Back from the science-museum wholesaler. They supply museum shops and school technology clubs, and want a small solar-powered vibrating robot in the shape of a beetle, delivered ready to run. You put it on a smooth table in the sun and it shuffles off. They expect to take 2,000 a year. It sits next to the till at pocket-money prices, so it has to be cheap, and cost matters more than finish.

What they asked for:

- It starts by itself, without a push, in clear sun from 30 degrees above the horizon, whichever way it happens to face. There must be nothing to charge, replace or switch on.
- In full sun it travels mainly head first at 10 mm/s or more on a smooth table. It need not steer.
- It stays on its feet while it shakes.
- Their lesson sheets are written round a supply rated 2 V and 0.08 W, so those are the ratings to print on the label.
- Pupils should be able to see what makes it move. Teachers will hold it up and explain it.
- It should read as a beetle at arm's length, with eyes and feelers.
- It goes out by letter post in a clear box they already buy. Feelers included, the beetle may be at most 70 mm wide, 60 mm long and 15 mm high, and weigh at most 6 g.

It is used dry, on tables and window sills. They sell it to people of 14 and over, so it is not being offered as a toy for small children.

They have no view on how it is made or who makes the parts, and it mates with nothing but the table and the box. They don't expect to repair it, but they don't want returns for beetles that sit dead in the sun either. That was their complaint about the last thing they stocked.

---

**Starting in a low sun**

The complaint about dead beetles sets the first sum. The supply is rated 2 V and 0.08 W, so 40 mA. The beetle wanders, so a tilted panel would favour one heading and starve the opposite one. I keep the panel level and accept the sine of the sun's height: 40 × sin 30° = 20 mA at the brief's limit.

One way to use so little current is to store it in a capacitor and release it in bursts through a trigger circuit. That would move in weaker light, but it adds a board, several components and more soldering to a cheap product. The other way is to wire the panel straight to a motor that can start on 20 mA. I choose a coreless pager motor, 4 mm across and 8 mm long, with a 32 ohm winding, bought to break away at 0.5 V. That is 0.5 / 32 = 16 mA, so 20 mA leaves a quarter in hand, though a low sun's longer path through the air, or a window pane, will eat into it. An ordinary pager motor that needs more than 20 mA would sit still at 30 degrees, so the low starting voltage is a purchase requirement and every motor is tried before it is built in.

The panel is a bought epoxy one, 30 × 25 mm, with three cells in series. Its nameplate reads 2 V and 40 mA. The cells really give about 1.65 V at 40 mA, or 0.066 W, which still covers the 1.5 V and 25 mA that the motor takes at full speed.

**Enough shake, and a shaft that carries it**

The motor comes with a tungsten-alloy half disc staked to its 0.7 mm shaft: 0.24 g, with its centre about 0.68 mm off the axis, so 0.16 g mm. At 9,500 rpm (995 rad/s) that pulls 0.16 × 10⁻⁶ × 995² = 0.16 N. Added up from its pieces, the beetle weighs 4.9 g, or 0.048 N. The pull is over three times the weight, so the feet unload once a turn and can slip.

Lifting the heavy side from rest takes 0.24 g × 9.81 × 0.68 mm = 0.0016 mN m. At 0.7 mN m per ampere, 20 mA gives 0.014 mN m. The rest is there for friction in the bush and brushes.

The weight overhangs its bush. Taking moments between the two 1.2 mm lands, the one nearer the weight carries about 0.20 N, or 0.20 / (0.7 × 1.2) = 0.24 MPa, which is light duty for oil-filled bronze.

The motor with its weight could hide under the panel. There its pull would pass close to the centre of mass and lift all the feet together, and it would be out of sight on the table. I put it at the tail, with the weight turning in the open behind the trunk. Each turn then lifts and drops the rear feet. The price is a heavy tail.

**Head first, with a heavy tail**

The weight pulls up, down and sideways but not forward, so the feet have to give the direction. A brush robot runs away from the lean of its bristles. All the legs therefore rake 12 degrees toward the motor, which sets each foot 7.5 × tan 12° = 1.6 mm behind its knee. With eyes and feelers above the motor, the beetle would tend to run tail first, so they sit at the other end. The trunk keeps its 8 mm width there, as a taper to 4.5 mm would leave half the glue under the eyes in the air.

The head also helps to balance the motor. Above the motor it would put the centre of mass 5.3 mm behind the panel's middle. Its 0.24 g of feelers, eyes and glue lies 47 mm further forward, which leaves 5.3 − 0.24 × 47 / 4.9 = 3.0 mm, at 8.4 mm up. The legs stand at a pitch of 15 mm, and their rake puts the rear feet 9.1 mm behind the middle. The beetle would pass its balance at about 36 degrees tail down, and the weight, 3.5 mm above the table, touches at 13. It therefore meets the table well before the beetle can go over, and the beetle drops back onto its feet. Nose down, the feelers touch at about 22 degrees and balance is at 47.

The legs also splay 24 degrees, which sets the feet 29 mm apart under a 25 mm panel. Each ends in a point with a 0.3 mm radius.

**A body from cable trunking**

A moulded body with legs would need a tool that 2,000 cheap beetles a year would hardly repay. Bent wire legs would have no flat face to glue, so they could roll out of their angle. Flat PVC 0.8 mm thick is stiff enough and bends when warm, and white 25 × 15 mm cable trunking is a cheap source of it. A steel-rule die cuts it. A laser won't do, because PVC gives off hydrogen chloride when it burns.

One blank with four legs folded down would be about 39 mm across, and the trunking's back is only 25 mm wide. So the body is three pieces, all cut lengthwise: a trunk 39 mm long from the back, and two leg pairs, each a strip with a leg at both ends, from the side walls. The die asks for rounded corners, 0.3 mm here, and punches the holes in the same stroke.

The trunk has hips, 21.5 × 10 mm, that back each leg pair out to its knees. Four 3 mm holes through hips and leg pairs take 2.9 mm pins on the gluing jig, so every beetle stands square without measuring.

The loads are small. The weight's pull acts 9.6 mm behind the root of the 8 mm tail: 0.16 × 9.6 / (8 × 0.8² / 6) = 1.8 MPa. At the feet the pull has leverage: taken about the front feet, it and the weight press the rear ones down with up to (0.16 × 29.5 + 0.048 × 8.9) / 15 = 0.34 N. If one foot takes it all, 3.8 mm outside its knee, the 5 mm leg sees 0.34 × 3.8 / 0.53 = 2.4 MPa. Rigid PVC yields at around 45 MPa. The load repeats 158 times a second, so fatigue governs: about a fifth of that, 9 MPa, against 4.8 MPa with the stress doubled for the small corner radius.

The motor arrives in a rubber boot, 5 mm square outside, which gives the round case a flat face to glue under the tail. The pin end of the boot sits in a notch in the rear leg pair, 0.1 mm clear at each side and flat against the notch's floor, so the notch sets the motor's place and direction.

**Wires, feelers and eyes**

The panel's solder pads lie midway along its underside, in the 5 mm gap between the hips, where an iron can reach them. Two 0.7 mm insulated wires run from there to the motor pins, each lapped 2 mm along its pin. Shaking would work-harden a wire at the edge of its solder, so hot melt beds both pin joints with the insulation behind them, and a spot of it holds each wire near its pad. No wire crosses a moving joint.

The feelers are 0.9 mm white hook-up wire, curled over a mandrel; the soft copper keeps the curl. They hang far out in front, where their little weight helps to balance the motor. The eyes are bought red M3 fibre washers, 8 mm across, on the hot melt that holds the feelers.

**Putting it together**

The trunk and both leg pairs are glued together on the jig's pins. The panel follows from above; two solder beads under it drop in beside the trunk's rump and place it. The wires are soldered to the motor away from the PVC, the boot is glued under the tail, and the wires are soldered to the pads and glued down. Feelers, hot melt and eyes come last, and the feelers are dressed upward by hand. There are no screws. A dead motor or panel means prising glue, so in practice a failed beetle is replaced.

**Against the brief**

- Starting at 30 degrees: 20 mA against 16 mA on paper, before losses in the air or a window pane; to be tested on each motor and in real sun. Losses above a fifth would stop it, and double glazing can take that, so sills call for larger cells or a motor that starts on less.
- Nothing to charge, replace or switch: met. Shade stops it.
- 10 mm/s, head first: direction and speed both to be tested. The feet lean toward the tail, which tends to drive the beetle head first. The speed asks for 10 × 60 / 9,500 = 0.063 mm a turn. Before release a trial beetle must run head first at 10 mm/s without falling over. Friction and each table will change the result too.
- Staying upright: the angles are right, but the tail is still heavy; to be tested.
- 2 V and 0.08 W: open. The panel's nameplate says so, but its cells give 0.066 W real, and 1.9 V even unloaded. The panel must change, or the wholesaler accept the nameplate for the label.
- Visible working: met. The turning weight is unguarded, which its tiny torque and the buyers' age allow.
- Eyes and feelers: both there, the eyes 8 mm across. Whether it reads as a beetle at arm's length must be tried on people.
- Size: met, at 59.9 mm wide, 56.7 mm long and 13.1 mm high at the feeler tips. Feelers dressed above about 11 degrees instead of 7 would pass 15 mm, so each beetle needs a height gauge.
- Mass: met, at 4.9 g.
- Sunny sills: not shown. EVA hot melt softens at some 60 to 80 °C; the joints' temperature must be measured, and a hotter-melting glue chosen if it comes near.
- Low cost: not costed. Part prices and assembly time must be added up before release. The selected motor is the item to watch.

design.py (build123d, millimetres) builds the pieces and their assembly, and ends with product, the parts list, where each made piece names the folder of its shop programs. Its other words: bodies: what moves as one, the first standing still; joins: how the copies of a body hold; joints: a tree, each at 0 in the pose drawn; cables: drawn only; order: each copy with the way it comes from, and how far; show: about six seconds of the product at work; in_place: wound, tied or threaded where it sits; yearly: how many are made in a year; spec: the ratings, loads, sizes and flows of such a product; drives: what moves each axis.

FILE: design.py
"""Solar vibrating beetle: a solar panel on a PVC trunk feeds a pager motor, whose weight shakes it along on four stiff feet."""
from math import asin, atan, cos, degrees, radians, sin, tan

from build123d import *


# The head points to +y, the motor lies at the tail, and the origin lies on the floor under the middle of the panel.

# Trunk and legs, all from 25 x 15 PVC trunking
TRUNKING_BACK, TRUNKING_SIDE, PVC = 25, 15, 0.8
TRUNK_LENGTH, TRUNK_WIDTH = 39, 8
CUT_RADIUS = 0.3  # at the corners of the steel rule
LEG_WIDTH, LEG_LENGTH, LEG_POINT, LEG_SPLAY = 5, 7.5, 4, 24
LEG_PITCH, LEG_RAKE = 15, 12  # the feet stand behind their knees, which tends to drive the beetle head first
BRIDGE_LENGTH, KNEE_RADIUS = 21.5, 0.8  # two legs are one strip across the trunk
HIP_WIDTH, BRIDGE_PLATE = 10, 19  # the bridge is as wide as its hip over this length
PILOT_X, PILOT_D = 5.5, 3  # two holes through hip and bridge take the gluing jig's 2.9 pins
PLAY = 0.1  # at each side of what lies in a notch

# Solar panel, bought potted and tested, 2 V nominal, 40 mA
PANEL_LENGTH, PANEL_WIDTH, BOARD = 30, 25, 0.8
DOME = [(0, 0, 0.2), (0.9, 0.7, 1.1), (2, 1.15, 2.2), (3.2, 1.4, 3.4), (4.5, 1.5, 4.7)]  # inset, rise and corner radius of the resin
CELLS, CELL_WIDTH, CELL_LENGTH, CELL_PITCH = 3, 5.8, 25.5, 6.4
CELL_FRONT, CELL_SHIFT = -14, 0.6  # the string leaves room for the plus lead at one side
CELL, SILVER, TAPE = 0.2, 0.05, 0.1  # thicknesses
BUS_WIDTH, FINGER_WIDTH, FINGER_PITCH = 1, 0.15, 2.6
RIBBON, RIBBON_LAP, RIBBON_RADIUS, LINK_ANGLE = 0.1, 3, 0.15, 60
LEAD_X = 10.6
LEAD_HOLE, LEAD_RING, LEAD_TAIL = 1.2, 1.8, 0.5
PAD, TRACK, COPPER = 2.8, 1, 0.05  # midway along the underside
SOLDER_DOME, SOLDER_HEIGHT, LEAD_SOLDER_HEIGHT = 2.6, 1, 0.8

# Coreless pager motor 4 x 8, bought in its boot; its z runs astern from the front face of the case
MOTOR_Y = -20.7
CASE_D, CASE_LENGTH, CASE_WALL, CASE_ROUND = 4, 8, 0.2, 0.35  # inside the boot
NOSE_D, NOSE_LENGTH, NOSE_CHAMFER = 1.8, 2, 0.15
SHAFT_D, SHAFT_END, BUSH_BORE = 0.7, -7.9, 0.74
BUSH_D, BUSH_SHOULDER, BUSH_END, BUSH_LAND, BUSH_RELIEF = 1.3, -0.9, -5.7, 1.2, 0.85
MAGNET_D, MAGNET_LENGTH = 2.6, 4.6
COIL_D, COIL_BORE, COIL_FRONT = 3.3, 2.85, -0.6
THRUST_D, THRUST, END_PLAY = 1.3, 0.1, 0.1
HUB, HUB_SLEEVE = 0.6, 1
SEGMENTS, SEGMENT, SEGMENT_GAP, RISER_WIDTH = 3, 0.1, 0.1, 0.3
CAP_FLANGE, CAP_PLUG, CAP_RECESS_D, CAP_RECESS = 0.8, 0.3, 1.5, 0.5
TERMINAL_X, TERMINAL_D, TERMINAL_END = 1.2, 0.4, -11.6
BRUSH, BRUSH_WIDTH, BRUSH_LENGTH, BRUSH_Z = 0.02, 0.4, 1.4, -7.4
BRUSH_PRELOAD = 0.04  # the commutator bends each leaf aside by this much
WEIGHT_RADIUS, WEIGHT_LENGTH, WEIGHT_FLAT = 2.1, 2, 0.3
WEIGHT_RECESS_D, WEIGHT_RECESS = 3, 0.3
RIB_WIDTH, RIB_TOP, STAKE_D, STAKE_DEPTH = 1.6, 0.8, 0.7, 0.25

# Motor boot
BOOT, BOOT_CORNER, BOOT_FRONT, BOOT_ROUND = 5, 1, 0.4, 0.2
BOOT_MOUTH = 3.4  # a lip that closes over the case's shoulder
BOOT_BORE, BOOT_CHAMFER, BOOT_BACK, BOOT_WINDOW = 3.8, 0.15, 0.6, 3.2  # the case stretches the bore by 5%

# Head, drawn toward -y and turned round as a whole in the assembly
EYE_D, EYE_BORE, EYE = 8, 3, 0.5  # M3 fibre washer
EYE_X, EYE_Y = 5.85, -19.8
ANTENNA_D = 0.9
ANTENNA_X, ANTENNA_RISE = 3.1, 7
ANTENNA_ROOT, ANTENNA_RADIUS, ANTENNA_CURL, ANTENNA_TIP = 3.2, 13.5, 156, 2
MOUND_X, MOUND_Y, MOUND_WIDTH, MOUND_LENGTH, MOUND_HEIGHT, MOUND_ROUND = 2.9, -17, 2.8, 4.8, 1.2, 0.4
BEAD_WIDTH, BEAD_HEIGHT = 1.2, 0.7

# Power wires
WIRE_D, WIRE_LAP, WIRE_OFFSET = 0.7, 2, 0.5  # its stripped end lies along the outside of a motor pin
WIRE_BOW = (3.1, -1.4, 2.1)  # x, y and depth under the board where it swings out between the hips
PIN_SOLDER_D, PIN_SOLDER_ROUND = 1.2, 0.2
SPOT_X, SPOT_D, SPOT_HEIGHT = 7.8, 2.6, 1.4
BED_Y, BED_D, BED_HEIGHT = -10, 8, 3.3  # glue over both pins

# Heights above the floor
KNEE_Z = LEG_LENGTH * cos(radians(LEG_SPLAY)) - KNEE_RADIUS * sin(radians(LEG_SPLAY))
BRIDGE_Z = KNEE_Z + KNEE_RADIUS
TRUNK_Z = BRIDGE_Z + PVC
BOARD_Z = TRUNK_Z + PVC
FACE_Z = BOARD_Z + BOARD
MOTOR_Z = TRUNK_Z - BOOT / 2
WIRE_Z = BOARD_Z - WIRE_D / 2

# Places on the face of the board
CELL_X = [CELL_SHIFT + (k - (CELLS - 1) / 2) * CELL_PITCH for k in range(CELLS)]
BUS_Y = CELL_FRONT + BUS_WIDTH / 2
TAPE_WIDTH, TAPE_LENGTH = CELLS * CELL_PITCH, CELL_LENGTH - BUS_WIDTH
UNDER_CELL, OVER_BUS = RIBBON / 2, TAPE + CELL + SILVER + RIBBON / 2

# Places along the motor
HUB_FRONT = BUSH_END - END_PLAY / 2 - THRUST
HUB_BACK = HUB_FRONT - HUB
WEIGHT_SEAT = NOSE_LENGTH + END_PLAY / 2 + THRUST
WEIGHT_BACK = WEIGHT_SEAT - WEIGHT_RECESS
CAP_BACK = -CASE_LENGTH - CAP_FLANGE
BOOT_BACK_Y = MOTOR_Y - CAP_BACK + BOOT_BACK
WIRE_X, WIRE_END_Y = TERMINAL_X + WIRE_OFFSET, MOTOR_Y - TERMINAL_END - WIRE_LAP

# Corners of the trunk. Under the panel it widens into hips that back each leg pair out to its knees, and into
# a rump that lies between the panel's two lead beads, which stop against the rear hips
LEG_Y = (-LEG_PITCH / 2, LEG_PITCH / 2)
RUMP_X, RUMP_Y = LEAD_X - LEAD_RING / 2 - PLAY, CELL_FRONT
HIP = [(TRUNK_WIDTH / 2, -HIP_WIDTH / 2), (BRIDGE_LENGTH / 2, -HIP_WIDTH / 2), (BRIDGE_LENGTH / 2, HIP_WIDTH / 2), (TRUNK_WIDTH / 2, HIP_WIDTH / 2)]
HIPS = [(x, middle + y) for middle in LEG_Y for x, y in HIP]
TRUNK_SIDE = [(TRUNK_WIDTH / 2, -TRUNK_LENGTH / 2), (TRUNK_WIDTH / 2, RUMP_Y), (RUMP_X, RUMP_Y), (RUMP_X, HIPS[0][1]), *HIPS[1:],
              (TRUNK_WIDTH / 2, TRUNK_LENGTH / 2)]
TRUNK_OUTLINE = TRUNK_SIDE + [(-x, y) for x, y in reversed(TRUNK_SIDE)]
TRUNK_PILOTS = [(x, y) for x in (-PILOT_X, PILOT_X) for y in LEG_Y]

# Corners of half a bridge, behind its knee and ahead of it. The notch in the rear edge takes the pin end of the boot
NOTCH_X, NOTCH_Y = BOOT / 2 + PLAY, BOOT_BACK_Y - LEG_Y[0]
BRIDGE_REAR = [(NOTCH_X, NOTCH_Y), (NOTCH_X, -HIP_WIDTH / 2), (BRIDGE_PLATE / 2, -HIP_WIDTH / 2), (BRIDGE_PLATE / 2, -LEG_WIDTH / 2)]
BRIDGE_FRONT = [(BRIDGE_PLATE / 2, LEG_WIDTH / 2), (BRIDGE_PLATE / 2, HIP_WIDTH / 2)]

# Corners (x, z) of the ribbons' centre lines, from the gap or the hole that each passes
LINK_RUN = (OVER_BUS - UNDER_CELL) / tan(radians(LINK_ANGLE)) / 2
LINK = [(-RIBBON_LAP, OVER_BUS), (-LINK_RUN, OVER_BUS), (LINK_RUN, UNDER_CELL), (RIBBON_LAP, UNDER_CELL)]
PLUS_LEAD = [(LEAD_X + CELL_X[0] - CELL_WIDTH / 2 + RIBBON_LAP, UNDER_CELL), (0, UNDER_CELL), (0, -BOARD - LEAD_TAIL)]
MINUS_LEAD = [(CELL_X[-1] - LEAD_X, OVER_BUS), (0, OVER_BUS), (0, -BOARD - LEAD_TAIL)]

STANDING = (Align.CENTER, Align.CENTER, Align.MIN)
SIDES = (-1, 1)


def make_trunk():
    """The spine: a square neck in front for the head, four hips, a rump, and a square tail behind for the motor."""
    with BuildPart() as trunk:
        with BuildSketch() as outline:
            Polygon(*TRUNK_OUTLINE, align=None)
            fillet(outline.vertices(), CUT_RADIUS)
        extrude(amount=PVC)
        with Locations(*TRUNK_PILOTS):
            Hole(PILOT_D / 2)
    return trunk.part


def leg_outline():
    """Corners of one leg, backward across it and down from the knee. The rounded point ends at LEG_LENGTH."""
    half, rake = LEG_WIDTH / 2, tan(radians(LEG_RAKE))
    front, rear = atan(half / LEG_POINT + rake), atan(half / LEG_POINT - rake)
    apex = LEG_LENGTH + CUT_RADIUS * (cos((rear - front) / 2) / sin((rear + front) / 2) - 1)
    upright = [(-half, 0), (half, 0), (half, apex - LEG_POINT), (0, apex), (-half, apex - LEG_POINT)]
    return [(across + rake * down, down) for across, down in upright]


def make_leg_pair():
    """A strip with pointed ends, bent down at both knees. The underside of its bridge is z = 0."""
    splay, knee = radians(LEG_SPLAY), Vector(BRIDGE_LENGTH / 2, 0, -KNEE_RADIUS)
    outward = Vector(cos(splay), 0, sin(splay))
    with BuildPart() as legs:
        with BuildSketch() as bridge:
            Polygon((0, NOTCH_Y), *BRIDGE_REAR, (knee.X, -LEG_WIDTH / 2), (knee.X, LEG_WIDTH / 2), *BRIDGE_FRONT, (0, HIP_WIDTH / 2), align=None)
            fillet(bridge.vertices().sort_by(Axis.X)[2:-2], CUT_RADIUS)
        extrude(amount=PVC)
        with Locations((PILOT_X, 0)):
            Hole(PILOT_D / 2)
        revolve(legs.faces().sort_by(Axis.X)[-1], Axis(knee, (0, 1, 0)), 90 - LEG_SPLAY)
        with BuildSketch(Plane(knee + outward * KNEE_RADIUS, x_dir=(0, -1, 0), z_dir=outward)) as leg:
            Polygon(*leg_outline(), align=None)
            fillet(leg.vertices().sort_by(Axis.Y)[-3:], CUT_RADIUS)
        extrude(amount=PVC)
        mirror(about=Plane.YZ)
    return legs.part


def make_board_track():
    """Tinned copper from the ring round a lead hole forward to a wire pad, which is the origin."""
    with BuildPart() as track:
        with BuildSketch():
            Circle(PAD / 2)
            Rectangle(TRACK, -BUS_Y, align=(Align.CENTER, Align.MAX))
            with Locations((0, BUS_Y)):
                Circle(LEAD_RING / 2)
                Circle(LEAD_HOLE / 2, mode=Mode.SUBTRACT)
        extrude(amount=COPPER)
    return track.part


def make_backing_board():
    """Carries the cells. Only its underside has copper, and the two lead holes are unplated, so no solder comes near a cell."""
    track = make_board_track()
    with BuildPart() as board:
        Box(PANEL_WIDTH, PANEL_LENGTH, BOARD, align=STANDING)
        with Locations(*[(side * LEAD_X, BUS_Y, BOARD) for side in SIDES]):
            Hole(LEAD_HOLE / 2)
        with Locations(*[(side * LEAD_X, 0) for side in SIDES]):
            add(track, mode=Mode.SUBTRACT)  # the tracks lie flush, and their solder mask is left off
    return board.part


def make_cell_tape():
    """Double-sided film under the cells; it stops short of the ribbons."""
    with BuildPart() as tape:
        with BuildSketch():
            RectangleRounded(TAPE_WIDTH, TAPE_LENGTH, CUT_RADIUS)
        extrude(amount=TAPE)
    return tape.part


def make_cell():
    """A silicon strip; the origin is the middle of the edge with the bus bar, which faces the tail."""
    with BuildPart() as cell:
        Box(CELL_WIDTH, CELL_LENGTH, CELL, align=(Align.CENTER, Align.MIN, Align.MIN))
    return cell.part


def silver_grid(fingers):
    """A cell's front contact: the bus bar and the collector fingers that the scribed strip happens to carry."""
    with BuildPart() as grid:
        with BuildSketch():
            Rectangle(CELL_WIDTH, BUS_WIDTH, align=(Align.CENTER, Align.MIN))
            with GridLocations(FINGER_PITCH, 0, fingers, 1):
                Rectangle(FINGER_WIDTH, CELL_LENGTH, align=(Align.CENTER, Align.MIN))
        extrude(amount=SILVER)
    return grid.part


def make_two_finger_grid():
    return silver_grid(2)


def make_three_finger_grid():
    return silver_grid(3)


def ribbon(corners):
    """Tinned tabbing ribbon, as wide as a bus bar."""
    with BuildPart() as strip:
        with BuildLine(Plane.XZ):
            FilletPolyline(*corners, radius=RIBBON_RADIUS)
        with BuildSketch(Plane.YZ.offset(corners[0][0])):
            with Locations((0, corners[0][1])):
                Rectangle(BUS_WIDTH, RIBBON)
        sweep()
    return strip.part


def make_series_link():
    """From one cell's bus bar, down through the gap, to the back of the next."""
    return ribbon(LINK)


def make_plus_lead():
    """From the back of the first cell through the board."""
    return ribbon(PLUS_LEAD)


def make_minus_lead():
    """From the bus bar of the last cell through the board."""
    return ribbon(MINUS_LEAD)


# Where the parts of the cell string lie, from the middle of the board's face
TAPE_AT = Pos(CELL_SHIFT, CELL_FRONT + BUS_WIDTH + TAPE_LENGTH / 2)
CELLS_AT = [Pos(x, CELL_FRONT, TAPE) for x in CELL_X]
GRIDS_AT = [Pos(x, CELL_FRONT, TAPE + CELL) for x in CELL_X]
LINKS_AT = [Pos(x + CELL_PITCH / 2, BUS_Y) for x in CELL_X[:-1]]
PLUS_AT = Pos(-LEAD_X, BUS_Y)
MINUS_AT = Pos(LEAD_X, BUS_Y)


def make_resin_cover():
    """Clear epoxy, which stands on the board as a pillow and fills all room round the cells."""
    bedded = [TAPE_AT * make_cell_tape(), PLUS_AT * make_plus_lead(), MINUS_AT * make_minus_lead(),
              GRIDS_AT[-1] * make_three_finger_grid(), *[at * make_two_finger_grid() for at in GRIDS_AT[:-1]],
              *[at * make_cell() for at in CELLS_AT], *[at * make_series_link() for at in LINKS_AT]]
    with BuildPart() as cover:
        for inset, rise, corner in DOME:
            with BuildSketch(Plane.XY.offset(rise)):
                RectangleRounded(PANEL_WIDTH - 2 * inset, PANEL_LENGTH - 2 * inset, corner)
        loft()
        add(bedded, mode=Mode.SUBTRACT)
    return cover.part


def drop(diameter, height):
    """A drop of solder or glue that hangs under z = 0."""
    with BuildPart() as bead:
        with BuildSketch(Plane.XZ):
            Ellipse(diameter / 2, height)
            Rectangle(diameter, diameter, align=(Align.MIN, Align.MAX), mode=Mode.INTERSECT)
        revolve(axis=Axis.Z)
    return bead.part


def make_lead_solder():
    """A bead under the board, which joins a lead's tail to its ring."""
    with BuildPart() as solder:
        add(drop(LEAD_RING, LEAD_SOLDER_HEIGHT))
        with Locations((0, 0, -LEAD_TAIL)):
            Box(RIBBON, BUS_WIDTH, LEAD_TAIL, align=STANDING, mode=Mode.SUBTRACT)
    return solder.part


def make_pad_solder():
    """Holds a power wire's end on its pad."""
    with BuildPart() as solder:
        add(drop(SOLDER_DOME, SOLDER_HEIGHT))
        with Locations((0, 0, -WIRE_D / 2)):
            Box(WIRE_D, SOLDER_DOME, WIRE_D, align=(Align.CENTER, Align.MAX, Align.CENTER), mode=Mode.SUBTRACT)
    return solder.part


def make_pin_solder():
    """Wets a motor pin, whose tip is z = 0, and the wire's end beside it over their whole lap."""
    with BuildPart() as solder:
        with BuildSketch():
            with Locations((WIRE_OFFSET / 2, 0)):
                SlotCenterToCenter(WIRE_OFFSET, PIN_SOLDER_D)
        extrude(amount=WIRE_LAP)
        fillet(solder.edges().filter_by(Plane.XY), PIN_SOLDER_ROUND)
        Hole(TERMINAL_D / 2)
        with Locations((WIRE_OFFSET, 0)):
            Hole(WIRE_D / 2)
    return solder.part


def make_pin_glue():
    """Hot melt under the rear bridge and against the boot. It beds both pin joints and the insulation behind them; the origin is its middle."""
    with BuildPart() as bed:
        add(drop(BED_D, BED_HEIGHT))
        split(bisect_by=Plane.XZ.offset(BED_Y - BOOT_BACK_Y), keep=Keep.BOTTOM)
        with BuildSketch(Plane.XZ.offset(BED_Y - BOOT_BACK_Y)):
            with Locations(*[(side * (TERMINAL_X + WIRE_OFFSET / 2), MOTOR_Z - BRIDGE_Z) for side in SIDES]):
                SlotCenterToCenter(WIRE_OFFSET, PIN_SOLDER_D)
        extrude(amount=BOOT_BACK_Y - WIRE_END_Y - WIRE_LAP, mode=Mode.SUBTRACT)
        with BuildSketch(Plane.XZ):
            with Locations(*[(side * WIRE_X, MOTOR_Z - BRIDGE_Z) for side in SIDES]):
                Circle(WIRE_D / 2)
        extrude(amount=-BED_D, mode=Mode.SUBTRACT)
    return bed.part


def make_wire_glue():
    """Hot melt over a power wire, which keeps the shaking off its pad."""
    with BuildPart() as spot:
        add(drop(SPOT_D, SPOT_HEIGHT))
        with BuildSketch(Plane.XZ):
            SlotOverall(2 * WIRE_D, WIRE_D, rotation=90)
        extrude(amount=SPOT_D, both=True, mode=Mode.SUBTRACT)
    return spot.part


def sleeve(outside, bore, back, front):
    """A plain ring along z."""
    with BuildPart() as ring:
        with BuildSketch(Plane.XY.offset(back)):
            Circle(outside / 2)
            Circle(bore / 2, mode=Mode.SUBTRACT)
        extrude(amount=front - back)
    return ring.part


def make_motor_case():
    """The drawn steel can, which closes the magnetic circuit."""
    with BuildPart() as case:
        with Locations((0, 0, -CASE_LENGTH)):
            Cylinder(CASE_D / 2, CASE_LENGTH, align=STANDING)
        fillet(case.edges().sort_by(Axis.Z)[-1], CASE_ROUND)
        offset(amount=-CASE_WALL, openings=case.faces().sort_by(Axis.Z)[0])
        Hole(NOSE_D / 2)
    return case.part


def make_motor_bush():
    """One long oil-filled bush, relieved between its two lands; its nose stands out of the case."""
    with BuildPart() as bush:
        add(sleeve(NOSE_D, BUSH_BORE, BUSH_SHOULDER, NOSE_LENGTH))
        chamfer(bush.edges().group_by(Axis.Z)[-1].sort_by(SortBy.RADIUS)[-1], NOSE_CHAMFER)
        add(sleeve(BUSH_D, BUSH_BORE, BUSH_END, BUSH_SHOULDER))
        with Locations((0, 0, BUSH_END + BUSH_LAND)):
            Cylinder(BUSH_RELIEF / 2, NOSE_LENGTH - BUSH_END - 2 * BUSH_LAND, align=STANDING, mode=Mode.SUBTRACT)
    return bush.part


def make_motor_magnet():
    """Magnetised across its diameter; it stands still on the bush."""
    return sleeve(MAGNET_D, BUSH_D, BUSH_SHOULDER - MAGNET_LENGTH, BUSH_SHOULDER)


def make_motor_cap():
    """Closes the case and carries both brushes."""
    with BuildPart() as cap:
        with Locations((0, 0, CAP_BACK)):
            Cylinder(CASE_D / 2, CAP_FLANGE, align=STANDING)
            Cylinder(CASE_D / 2 - CASE_WALL, CAP_FLANGE + CAP_PLUG, align=STANDING)
        with Locations((0, 0, CAP_PLUG - CASE_LENGTH)):
            Hole(CAP_RECESS_D / 2, CAP_RECESS)
            with PolarLocations(TERMINAL_X, 2):
                Hole(TERMINAL_D / 2)
    return cap.part


def make_motor_brush():
    """A solder pin through the cap, with a spring leaf, drawn free, that presses on the commutator and follows the shaft's play."""
    lean = degrees(asin((HUB_SLEEVE / 2 + SEGMENT + BRUSH / 2 - BRUSH_PRELOAD) / TERMINAL_X))
    with BuildPart() as brush:
        with Locations((TERMINAL_X, 0, TERMINAL_END)):
            Cylinder(TERMINAL_D / 2, BRUSH_Z + BRUSH_WIDTH - TERMINAL_END, align=STANDING)
        with BuildSketch(Plane.XY.offset(BRUSH_Z)):
            with Locations(Pos(TERMINAL_X, 0) * Rot(0, 0, -lean)):
                Rectangle(BRUSH_LENGTH, BRUSH, align=(Align.MAX, Align.CENTER))
        extrude(amount=BRUSH_WIDTH)
    return brush.part


def make_motor_shaft():
    """Runs through the bush, from the commutator to the weight."""
    with BuildPart() as shaft:
        with Locations((0, 0, SHAFT_END)):
            Cylinder(SHAFT_D / 2, WEIGHT_BACK + WEIGHT_LENGTH - SHAFT_END, align=STANDING)
    return shaft.part


def make_motor_coil():
    """The self-supporting cup winding, which turns between magnet and case."""
    return sleeve(COIL_D, COIL_BORE, HUB_BACK - SEGMENT, COIL_FRONT)


def make_motor_hub():
    """Joins the coil to the shaft, and carries the commutator on its sleeve."""
    with BuildPart() as hub:
        add(sleeve(COIL_BORE, SHAFT_D, HUB_BACK, HUB_FRONT))
        add(sleeve(HUB_SLEEVE, SHAFT_D, SHAFT_END, HUB_BACK))
    return hub.part


def make_motor_commutator():
    """Three bars, each with its riser out to the coil."""
    with BuildPart() as bars:
        with BuildSketch(Plane.XY.offset(HUB_BACK)):
            Circle(HUB_SLEEVE / 2 + SEGMENT)
            with PolarLocations(0, SEGMENTS, 180):
                Rectangle(COIL_BORE, SEGMENT_GAP, align=(Align.MIN, Align.CENTER), mode=Mode.SUBTRACT)
            Circle(HUB_SLEEVE / 2, mode=Mode.SUBTRACT)
        extrude(amount=SHAFT_END - HUB_BACK)
        with BuildSketch(Plane.XY.offset(HUB_BACK)):
            with PolarLocations(0, SEGMENTS):
                Rectangle(COIL_BORE, RISER_WIDTH, align=(Align.MIN, Align.CENTER))
            Circle(COIL_BORE / 2, mode=Mode.INTERSECT)
            Circle(HUB_SLEEVE / 2, mode=Mode.SUBTRACT)
        extrude(amount=-SEGMENT)
    return bars.part


def make_motor_washer():
    """Takes the thrust at one end of the bush."""
    return sleeve(THRUST_D, SHAFT_D, 0, THRUST)


def make_motor_weight():
    """Half a disc of tungsten alloy, whose rib is staked onto the shaft. Its back is recessed round the bush's nose."""
    with BuildPart() as weight:
        with BuildSketch(Plane.XY.offset(WEIGHT_BACK)):
            Circle(WEIGHT_RADIUS)
            with Locations((0, WEIGHT_FLAT)):
                Rectangle(2 * WEIGHT_RADIUS, WEIGHT_RADIUS, align=(Align.CENTER, Align.MIN), mode=Mode.SUBTRACT)
            Rectangle(RIB_WIDTH, RIB_TOP, align=(Align.CENTER, Align.MIN))
            Circle(SHAFT_D / 2, mode=Mode.SUBTRACT)
        extrude(amount=WEIGHT_LENGTH)
        with Locations((0, 0, WEIGHT_BACK)):
            Cylinder(WEIGHT_RECESS_D / 2, WEIGHT_RECESS, align=STANDING, mode=Mode.SUBTRACT)
        with Locations(Plane((0, RIB_TOP, (WEIGHT_SEAT + WEIGHT_BACK + WEIGHT_LENGTH) / 2), z_dir=(0, -1, 0))):
            Cone(STAKE_D / 2, STAKE_D / 4, STAKE_DEPTH, align=STANDING, mode=Mode.SUBTRACT)
    return weight.part


def make_boot():
    """Grips the round case and gives it a flat face for the glue. The motor lies between its back wall, which the pins pass, and its lip."""
    with BuildPart() as boot:
        with BuildSketch(Plane.XY.offset(CAP_BACK - BOOT_BACK)):
            RectangleRounded(BOOT, BOOT, BOOT_CORNER)
        extrude(amount=BOOT_FRONT - CAP_BACK + BOOT_BACK)
        fillet(boot.edges().filter_by(Plane.XY), BOOT_ROUND)
        with Locations((0, 0, BOOT_FRONT)):
            CounterBoreHole(BOOT_WINDOW / 2, BOOT_MOUTH / 2, BOOT_FRONT - CAP_BACK)
        with Locations((0, 0, CAP_BACK)):
            Cylinder(BOOT_BORE / 2, -CAP_BACK, align=STANDING, mode=Mode.SUBTRACT)
        chamfer(boot.faces().sort_by(Axis.Z)[-1].inner_wires()[0].edges(), BOOT_CHAMFER)
    return boot.part


def make_eye():
    """A red fibre washer."""
    return sleeve(EYE_D, EYE_BORE, 0, EYE)


def make_antenna():
    """Hook-up wire that runs from its root toward -y, then curls round toward +x."""
    with BuildPart() as wire:
        with BuildLine():
            root = Line((0, 0), (0, -ANTENNA_ROOT))
            bow = JernArc(root @ 1, root % 1, ANTENNA_RADIUS, ANTENNA_CURL)
            Line(bow @ 1, bow @ 1 + (bow % 1) * ANTENNA_TIP)
        with BuildSketch(Plane.XZ):
            Circle(ANTENNA_D / 2)
        sweep()
    return wire.part


# Where the antennae lie, from the trunk's upper face; their roots stop against the panel's front edge
ANTENNAE_AT = [Pos(side * ANTENNA_X, -PANEL_LENGTH / 2, ANTENNA_D / 2) * Rot(0, side * (90 - ANTENNA_RISE) - 90, 0) for side in SIDES]


def make_head_glue():
    """Hot melt on the neck: a mound round each antenna's root, which carries an eye, and a bead along the panel's edge."""
    edge, roots = -PANEL_LENGTH / 2, [at * make_antenna() for at in ANTENNAE_AT]
    with BuildPart() as glue:
        with BuildSketch():
            with Locations(*[(side * MOUND_X, MOUND_Y) for side in SIDES]):
                SlotOverall(MOUND_LENGTH, MOUND_WIDTH, rotation=90)
        extrude(amount=MOUND_HEIGHT)
        fillet(glue.edges().group_by(Axis.Z)[-1], MOUND_ROUND)
        with BuildSketch(Plane.YZ):
            with Locations((edge, 0)):
                Ellipse(BEAD_WIDTH, BEAD_HEIGHT)
                Rectangle(2 * BEAD_WIDTH, BEAD_WIDTH, align=(Align.CENTER, Align.MIN), mode=Mode.INTERSECT)
        extrude(amount=MOUND_X - ANTENNA_D / 2, both=True)
        split(bisect_by=Plane.XZ.offset(-edge))
        add(roots, mode=Mode.SUBTRACT)
    return glue.part


if __name__ == "__main__":
    face, deck = Pos(0, 0, FACE_Z), Pos(0, 0, BOARD_Z)
    head = deck * Rot(0, 0, 180)  # at the end away from the motor
    motor = Pos(0, MOTOR_Y, MOTOR_Z) * Rot(90, 0, 0)
    assembly = Compound(children=[
        Pos(0, 0, TRUNK_Z) * make_trunk(),  # Trunk-1
        *[Pos(0, y, BRIDGE_Z) * make_leg_pair() for y in LEG_Y],  # Leg pair
        deck * make_backing_board(),  # Backing board-1
        *[deck * Pos(side * LEAD_X, 0) * make_board_track() for side in SIDES],  # Board track
        face * TAPE_AT * make_cell_tape(),  # Cell tape-1
        *[face * at * make_cell() for at in CELLS_AT],  # Cell
        *[face * at * make_two_finger_grid() for at in GRIDS_AT[:-1]],  # Two-finger grid
        face * GRIDS_AT[-1] * make_three_finger_grid(),  # Three-finger grid-1
        *[face * at * make_series_link() for at in LINKS_AT],  # Series link
        face * PLUS_AT * make_plus_lead(),  # Plus lead-1
        face * MINUS_AT * make_minus_lead(),  # Minus lead-1
        face * make_resin_cover(),  # Resin cover-1
        *[deck * Pos(side * LEAD_X, BUS_Y) * make_lead_solder() for side in SIDES],  # Lead solder
        *[deck * Pos(side * LEAD_X, 0) * Rot(0, 0, -side * 90) * make_pad_solder() for side in SIDES],  # Pad solder
        *[deck * Pos(side * SPOT_X, 0) * Rot(0, 0, 90) * make_wire_glue() for side in SIDES],  # Wire glue
        *[motor * Rot(0, 0, angle) * Pos(TERMINAL_X, 0, TERMINAL_END) * make_pin_solder() for angle in (180, 0)],  # Pin solder
        Pos(0, BED_Y, BRIDGE_Z) * make_pin_glue(),  # Pin glue-1
        motor * make_boot(),  # Boot-1
        motor * make_motor_case(),  # Motor case-1
        motor * make_motor_bush(),  # Motor bush-1
        motor * make_motor_magnet(),  # Motor magnet-1
        motor * make_motor_cap(),  # Motor cap-1
        *[motor * Rot(0, 0, angle) * make_motor_brush() for angle in (180, 0)],  # Motor brush
        motor * make_motor_shaft(),  # Motor shaft-1
        motor * make_motor_coil(),  # Motor coil-1
        motor * make_motor_hub(),  # Motor hub-1
        motor * Rot(0, 0, 90) * make_motor_commutator(),  # Motor commutator-1
        *[motor * Pos(0, 0, z) * make_motor_washer() for z in (HUB_FRONT, WEIGHT_SEAT - THRUST)],  # Motor washer
        motor * make_motor_weight(),  # Motor weight-1
        *[head * at * make_antenna() for at in ANTENNAE_AT],  # Antenna
        head * make_head_glue(),  # Head glue-1
        *[head * Pos(side * EYE_X, EYE_Y, MOUND_HEIGHT) * make_eye() for side in SIDES],  # Eye
    ])

MOTOR = "coreless vibration motor 4 x 8 with weight, in a rubber boot, 1.5 V 25 mA 9500 rpm, 32 ohm, starts at 0.5 V"
PANEL = "epoxy solar panel 30 x 25, 2 V 40 mA"
HOT_MELT, SOLDER = "hot-melt glue, clear EVA resin", "solder Sn99Cu1"
SHELL = ["Backing board-1", "Board track-1", "Board track-2", "Cell tape-1", "Cell-1", "Cell-2", "Cell-3",
         "Two-finger grid-1", "Two-finger grid-2", "Three-finger grid-1", "Series link-1", "Series link-2",
         "Plus lead-1", "Minus lead-1", "Lead solder-1", "Lead solder-2", "Resin cover-1"]
STATOR = ["Boot-1", "Motor case-1", "Motor bush-1", "Motor magnet-1", "Motor cap-1", "Motor brush-1", "Motor brush-2"]
ROTOR = ["Motor shaft-1", "Motor coil-1", "Motor hub-1", "Motor commutator-1", "Motor washer-1", "Motor washer-2", "Motor weight-1"]
UP, DOWN, AHEAD, ASTERN = [0, 0, 1], [0, 0, -1], [0, 1, 0], [0, -1, 0]


def power_wire(side, finish):
    """Along a motor pin, through the glue under the rear bridge, out between the hips and through its glue spot, to a pad."""
    bow_x, bow_y, bow_depth = WIRE_BOW
    return {"d": WIRE_D, "finish": finish, "through": [
        ["body", [side * WIRE_X, WIRE_END_Y, MOTOR_Z], AHEAD],
        ["body", [side * WIRE_X, BED_Y + BED_D / 2, MOTOR_Z], AHEAD],
        ["body", [side * bow_x, bow_y, BOARD_Z - bow_depth], [side, 1.2, 0.8]],
        ["body", [side * (SPOT_X - SPOT_D / 2), 0, WIRE_Z], [side, 0, 0]],
        ["body", [side * LEAD_X, 0, WIRE_Z], [side, 0, 0]]]}


product = {
    "name": "Solar vibrating beetle",
    "yearly": 2000,
    "pieces": {
        "Trunk": {"folder": "trunk", "material": "PVC", "finish": "#e6eadc plastic"},
        "Leg pair": {"folder": "leg_pair", "material": "PVC", "finish": "#e6eadc plastic"},
        "Antenna": {"folder": "antenna", "material": "PVC", "finish": "#eef0e6 plastic"},
        "Eye": {"bought": "red fibre washer M3, 3 x 8 x 0.5", "material": "vulcanised fibre", "finish": "#c8202a plastic", "grams": 0.03},
        # The panel is one catalogue part, whose maker strings, pots and tests the cells
        "Backing board": {"bought": PANEL, "material": "FR4", "finish": "black plastic", "grams": 1.1},  # black solder mask
        "Board track": {"bought": PANEL, "material": "copper", "finish": "tin", "grams": 0.008},
        "Cell tape": {"bought": PANEL, "material": "PET", "finish": "black plastic", "grams": 0.06},
        "Cell": {"bought": PANEL, "material": "silicon", "finish": "#0a0e26 plastic", "grams": 0.07},
        # A grid is the silver contact fired onto its cell, and no part of its own
        "Two-finger grid": {"bought": PANEL, "material": "silver", "finish": "matt silver", "grams": 0.005},
        "Three-finger grid": {"bought": PANEL, "material": "silver", "finish": "matt silver", "grams": 0.006},
        "Series link": {"bought": PANEL, "material": "copper", "finish": "tin", "grams": 0.006},
        "Plus lead": {"bought": PANEL, "material": "copper", "finish": "tin", "grams": 0.006},
        "Minus lead": {"bought": PANEL, "material": "copper", "finish": "tin", "grams": 0.005},
        "Lead solder": {"bought": PANEL, "material": "tin", "finish": "tin", "grams": 0.01},
        "Resin cover": {"bought": PANEL, "material": "resin", "finish": "clear", "grams": 0.85},
        "Pad solder": {"bought": SOLDER, "material": "tin", "finish": "tin", "grams": 0.02},
        "Pin solder": {"bought": SOLDER, "material": "tin", "finish": "tin", "grams": 0.018},
        "Pin glue": {"bought": HOT_MELT, "material": "EVA", "finish": "clear", "grams": 0.07},
        "Wire glue": {"bought": HOT_MELT, "material": "EVA", "finish": "clear", "grams": 0.004},
        "Head glue": {"bought": HOT_MELT, "material": "EVA", "finish": "clear", "grams": 0.03},
        # The motor is one catalogue part too, and comes with its boot stretched on
        "Boot": {"bought": MOTOR, "material": "rubber CR", "finish": "black rubber", "grams": 0.18},
        "Motor case": {"bought": MOTOR, "material": "steel", "finish": "nickel", "grams": 0.16},
        "Motor bush": {"bought": MOTOR, "material": "sintered bronze", "finish": "bronze", "grams": 0.06},
        "Motor magnet": {"bought": MOTOR, "material": "neodymium", "finish": "nickel", "grams": 0.14},
        "Motor cap": {"bought": MOTOR, "material": "PBT-GF30", "finish": "black plastic", "grams": 0.02},
        "Motor brush": {"bought": MOTOR, "material": "phosphor bronze", "finish": "gold", "grams": 0.004},
        "Motor shaft": {"bought": MOTOR, "material": "stainless steel 420", "finish": "stainless steel", "grams": 0.035},
        "Motor coil": {"bought": MOTOR, "material": "copper", "finish": "copper", "grams": 0.09},
        "Motor hub": {"bought": MOTOR, "material": "PBT-GF30", "finish": "white plastic", "grams": 0.006},
        "Motor commutator": {"bought": MOTOR, "material": "copper", "finish": "gold", "grams": 0.004},
        "Motor washer": {"bought": MOTOR, "material": "PET", "finish": "black plastic", "grams": 0.001},
        "Motor weight": {"bought": MOTOR, "material": "tungsten alloy", "finish": "#cbc59c nickel", "grams": 0.24},
    },
    "bodies": {"body": ["Trunk-1"], "rotor": ROTOR},
    "joins": [
        ["Backing board-1", "Trunk-1", "glue"], ["Boot-1", "Trunk-1", "glue"], ["Head glue-1", "Trunk-1", "glue"],
        ["Pin glue-1", "Leg pair-1", "glue"], ["Pin glue-1", "Boot-1", "glue"],
        ["Resin cover-1", "Backing board-1", "glue"],  # it is cast on the board and bonds as it cures
        *[join for k in (1, 2) for join in (
            [f"Lead solder-{k}", f"Board track-{k}", "solder"], [f"Pad solder-{k}", f"Board track-{k}", "solder"],
            [f"Pin solder-{k}", f"Motor brush-{k}", "solder"], [f"Wire glue-{k}", "Backing board-1", "glue"],
            [f"Leg pair-{k}", "Trunk-1", "glue"], [f"Antenna-{k}", "Head glue-1", "glue"], [f"Eye-{k}", "Head glue-1", "glue"])],
    ],
    "joints": [{"name": "shaft", "type": "hinge", "on": "body", "moves": "rotor", "at": [0, MOTOR_Y, MOTOR_Z], "axis": ASTERN}],
    # 0.7 mN m an ampere: 25 mA at full speed, and 40 mA stalled in full sun
    "drives": [{"joint": "shaft", "by": ["Motor magnet-1", "Motor coil-1"], "rated": 0.000017, "peak": 0.000028, "speed": 57000}],
    # One rail: three cells in series, 1.65 V at 40 mA in full sun. The motor is a low-start type, bought to break away at
    # 0.5 V and 16 mA, and each is tried at that. With the sun 45 degrees high the level panel gives 28 mA, or 0.9 V at stall,
    # and at 30 degrees 20 mA, or 0.64 V. Full speed takes 25 mA at 1.5 V, most of it for the bush's friction under the weight.
    # The plus lead, its track and the red wire reach one brush; the blue wire, the other track and the minus lead return.
    "cables": [power_wire(-1, "red plastic"), power_wire(1, "blue plastic")],
    "order": [
        {"put": ["Trunk-1"]},
        {"put": ["Leg pair-1", "Leg pair-2"], "from": DOWN, "travel": 15},  # pilot holes on the jig's pins, notches astern
        {"put": SHELL, "from": UP, "travel": 10},  # its two lead beads drop into the corners beside the rump
        {"group": "drive", "steps": [
            {"put": STATOR + ROTOR},
            # The power wires go on with their solder, which is melted in place with an iron
            {"put": ["Pin solder-1", "Pin solder-2"], "from": AHEAD, "travel": 3}]},
        {"put": ["@drive"], "from": DOWN, "travel": 10},  # the boot's pin end goes into the rear bridge's notch
        {"put": ["Pad solder-1", "Pad solder-2"], "from": DOWN, "travel": 15},
        {"put": ["Pin glue-1"], "in_place": "poured"},
        {"put": ["Wire glue-1", "Wire glue-2"], "in_place": "poured"},
        {"put": ["Antenna-1", "Antenna-2"], "from": UP, "travel": 10},  # the soft wire is dressed to its rise once the glue has set
        {"put": ["Head glue-1"], "in_place": "poured"},
        {"put": ["Eye-1", "Eye-2"], "from": UP, "travel": 10},
    ],
    "show": [{"move": {"shaft": 360}, "seconds": 1.5}, {"move": {"shaft": 3600}, "seconds": 4.5, "steady": True}],
    # 2 V and 0.08 W are the panel's nameplate; its three cells give 1.9 V open and 0.066 W
    "spec": {"size": [60, 57, None], "grams": 4.9, "volts": 2, "watts": 0.08},
}
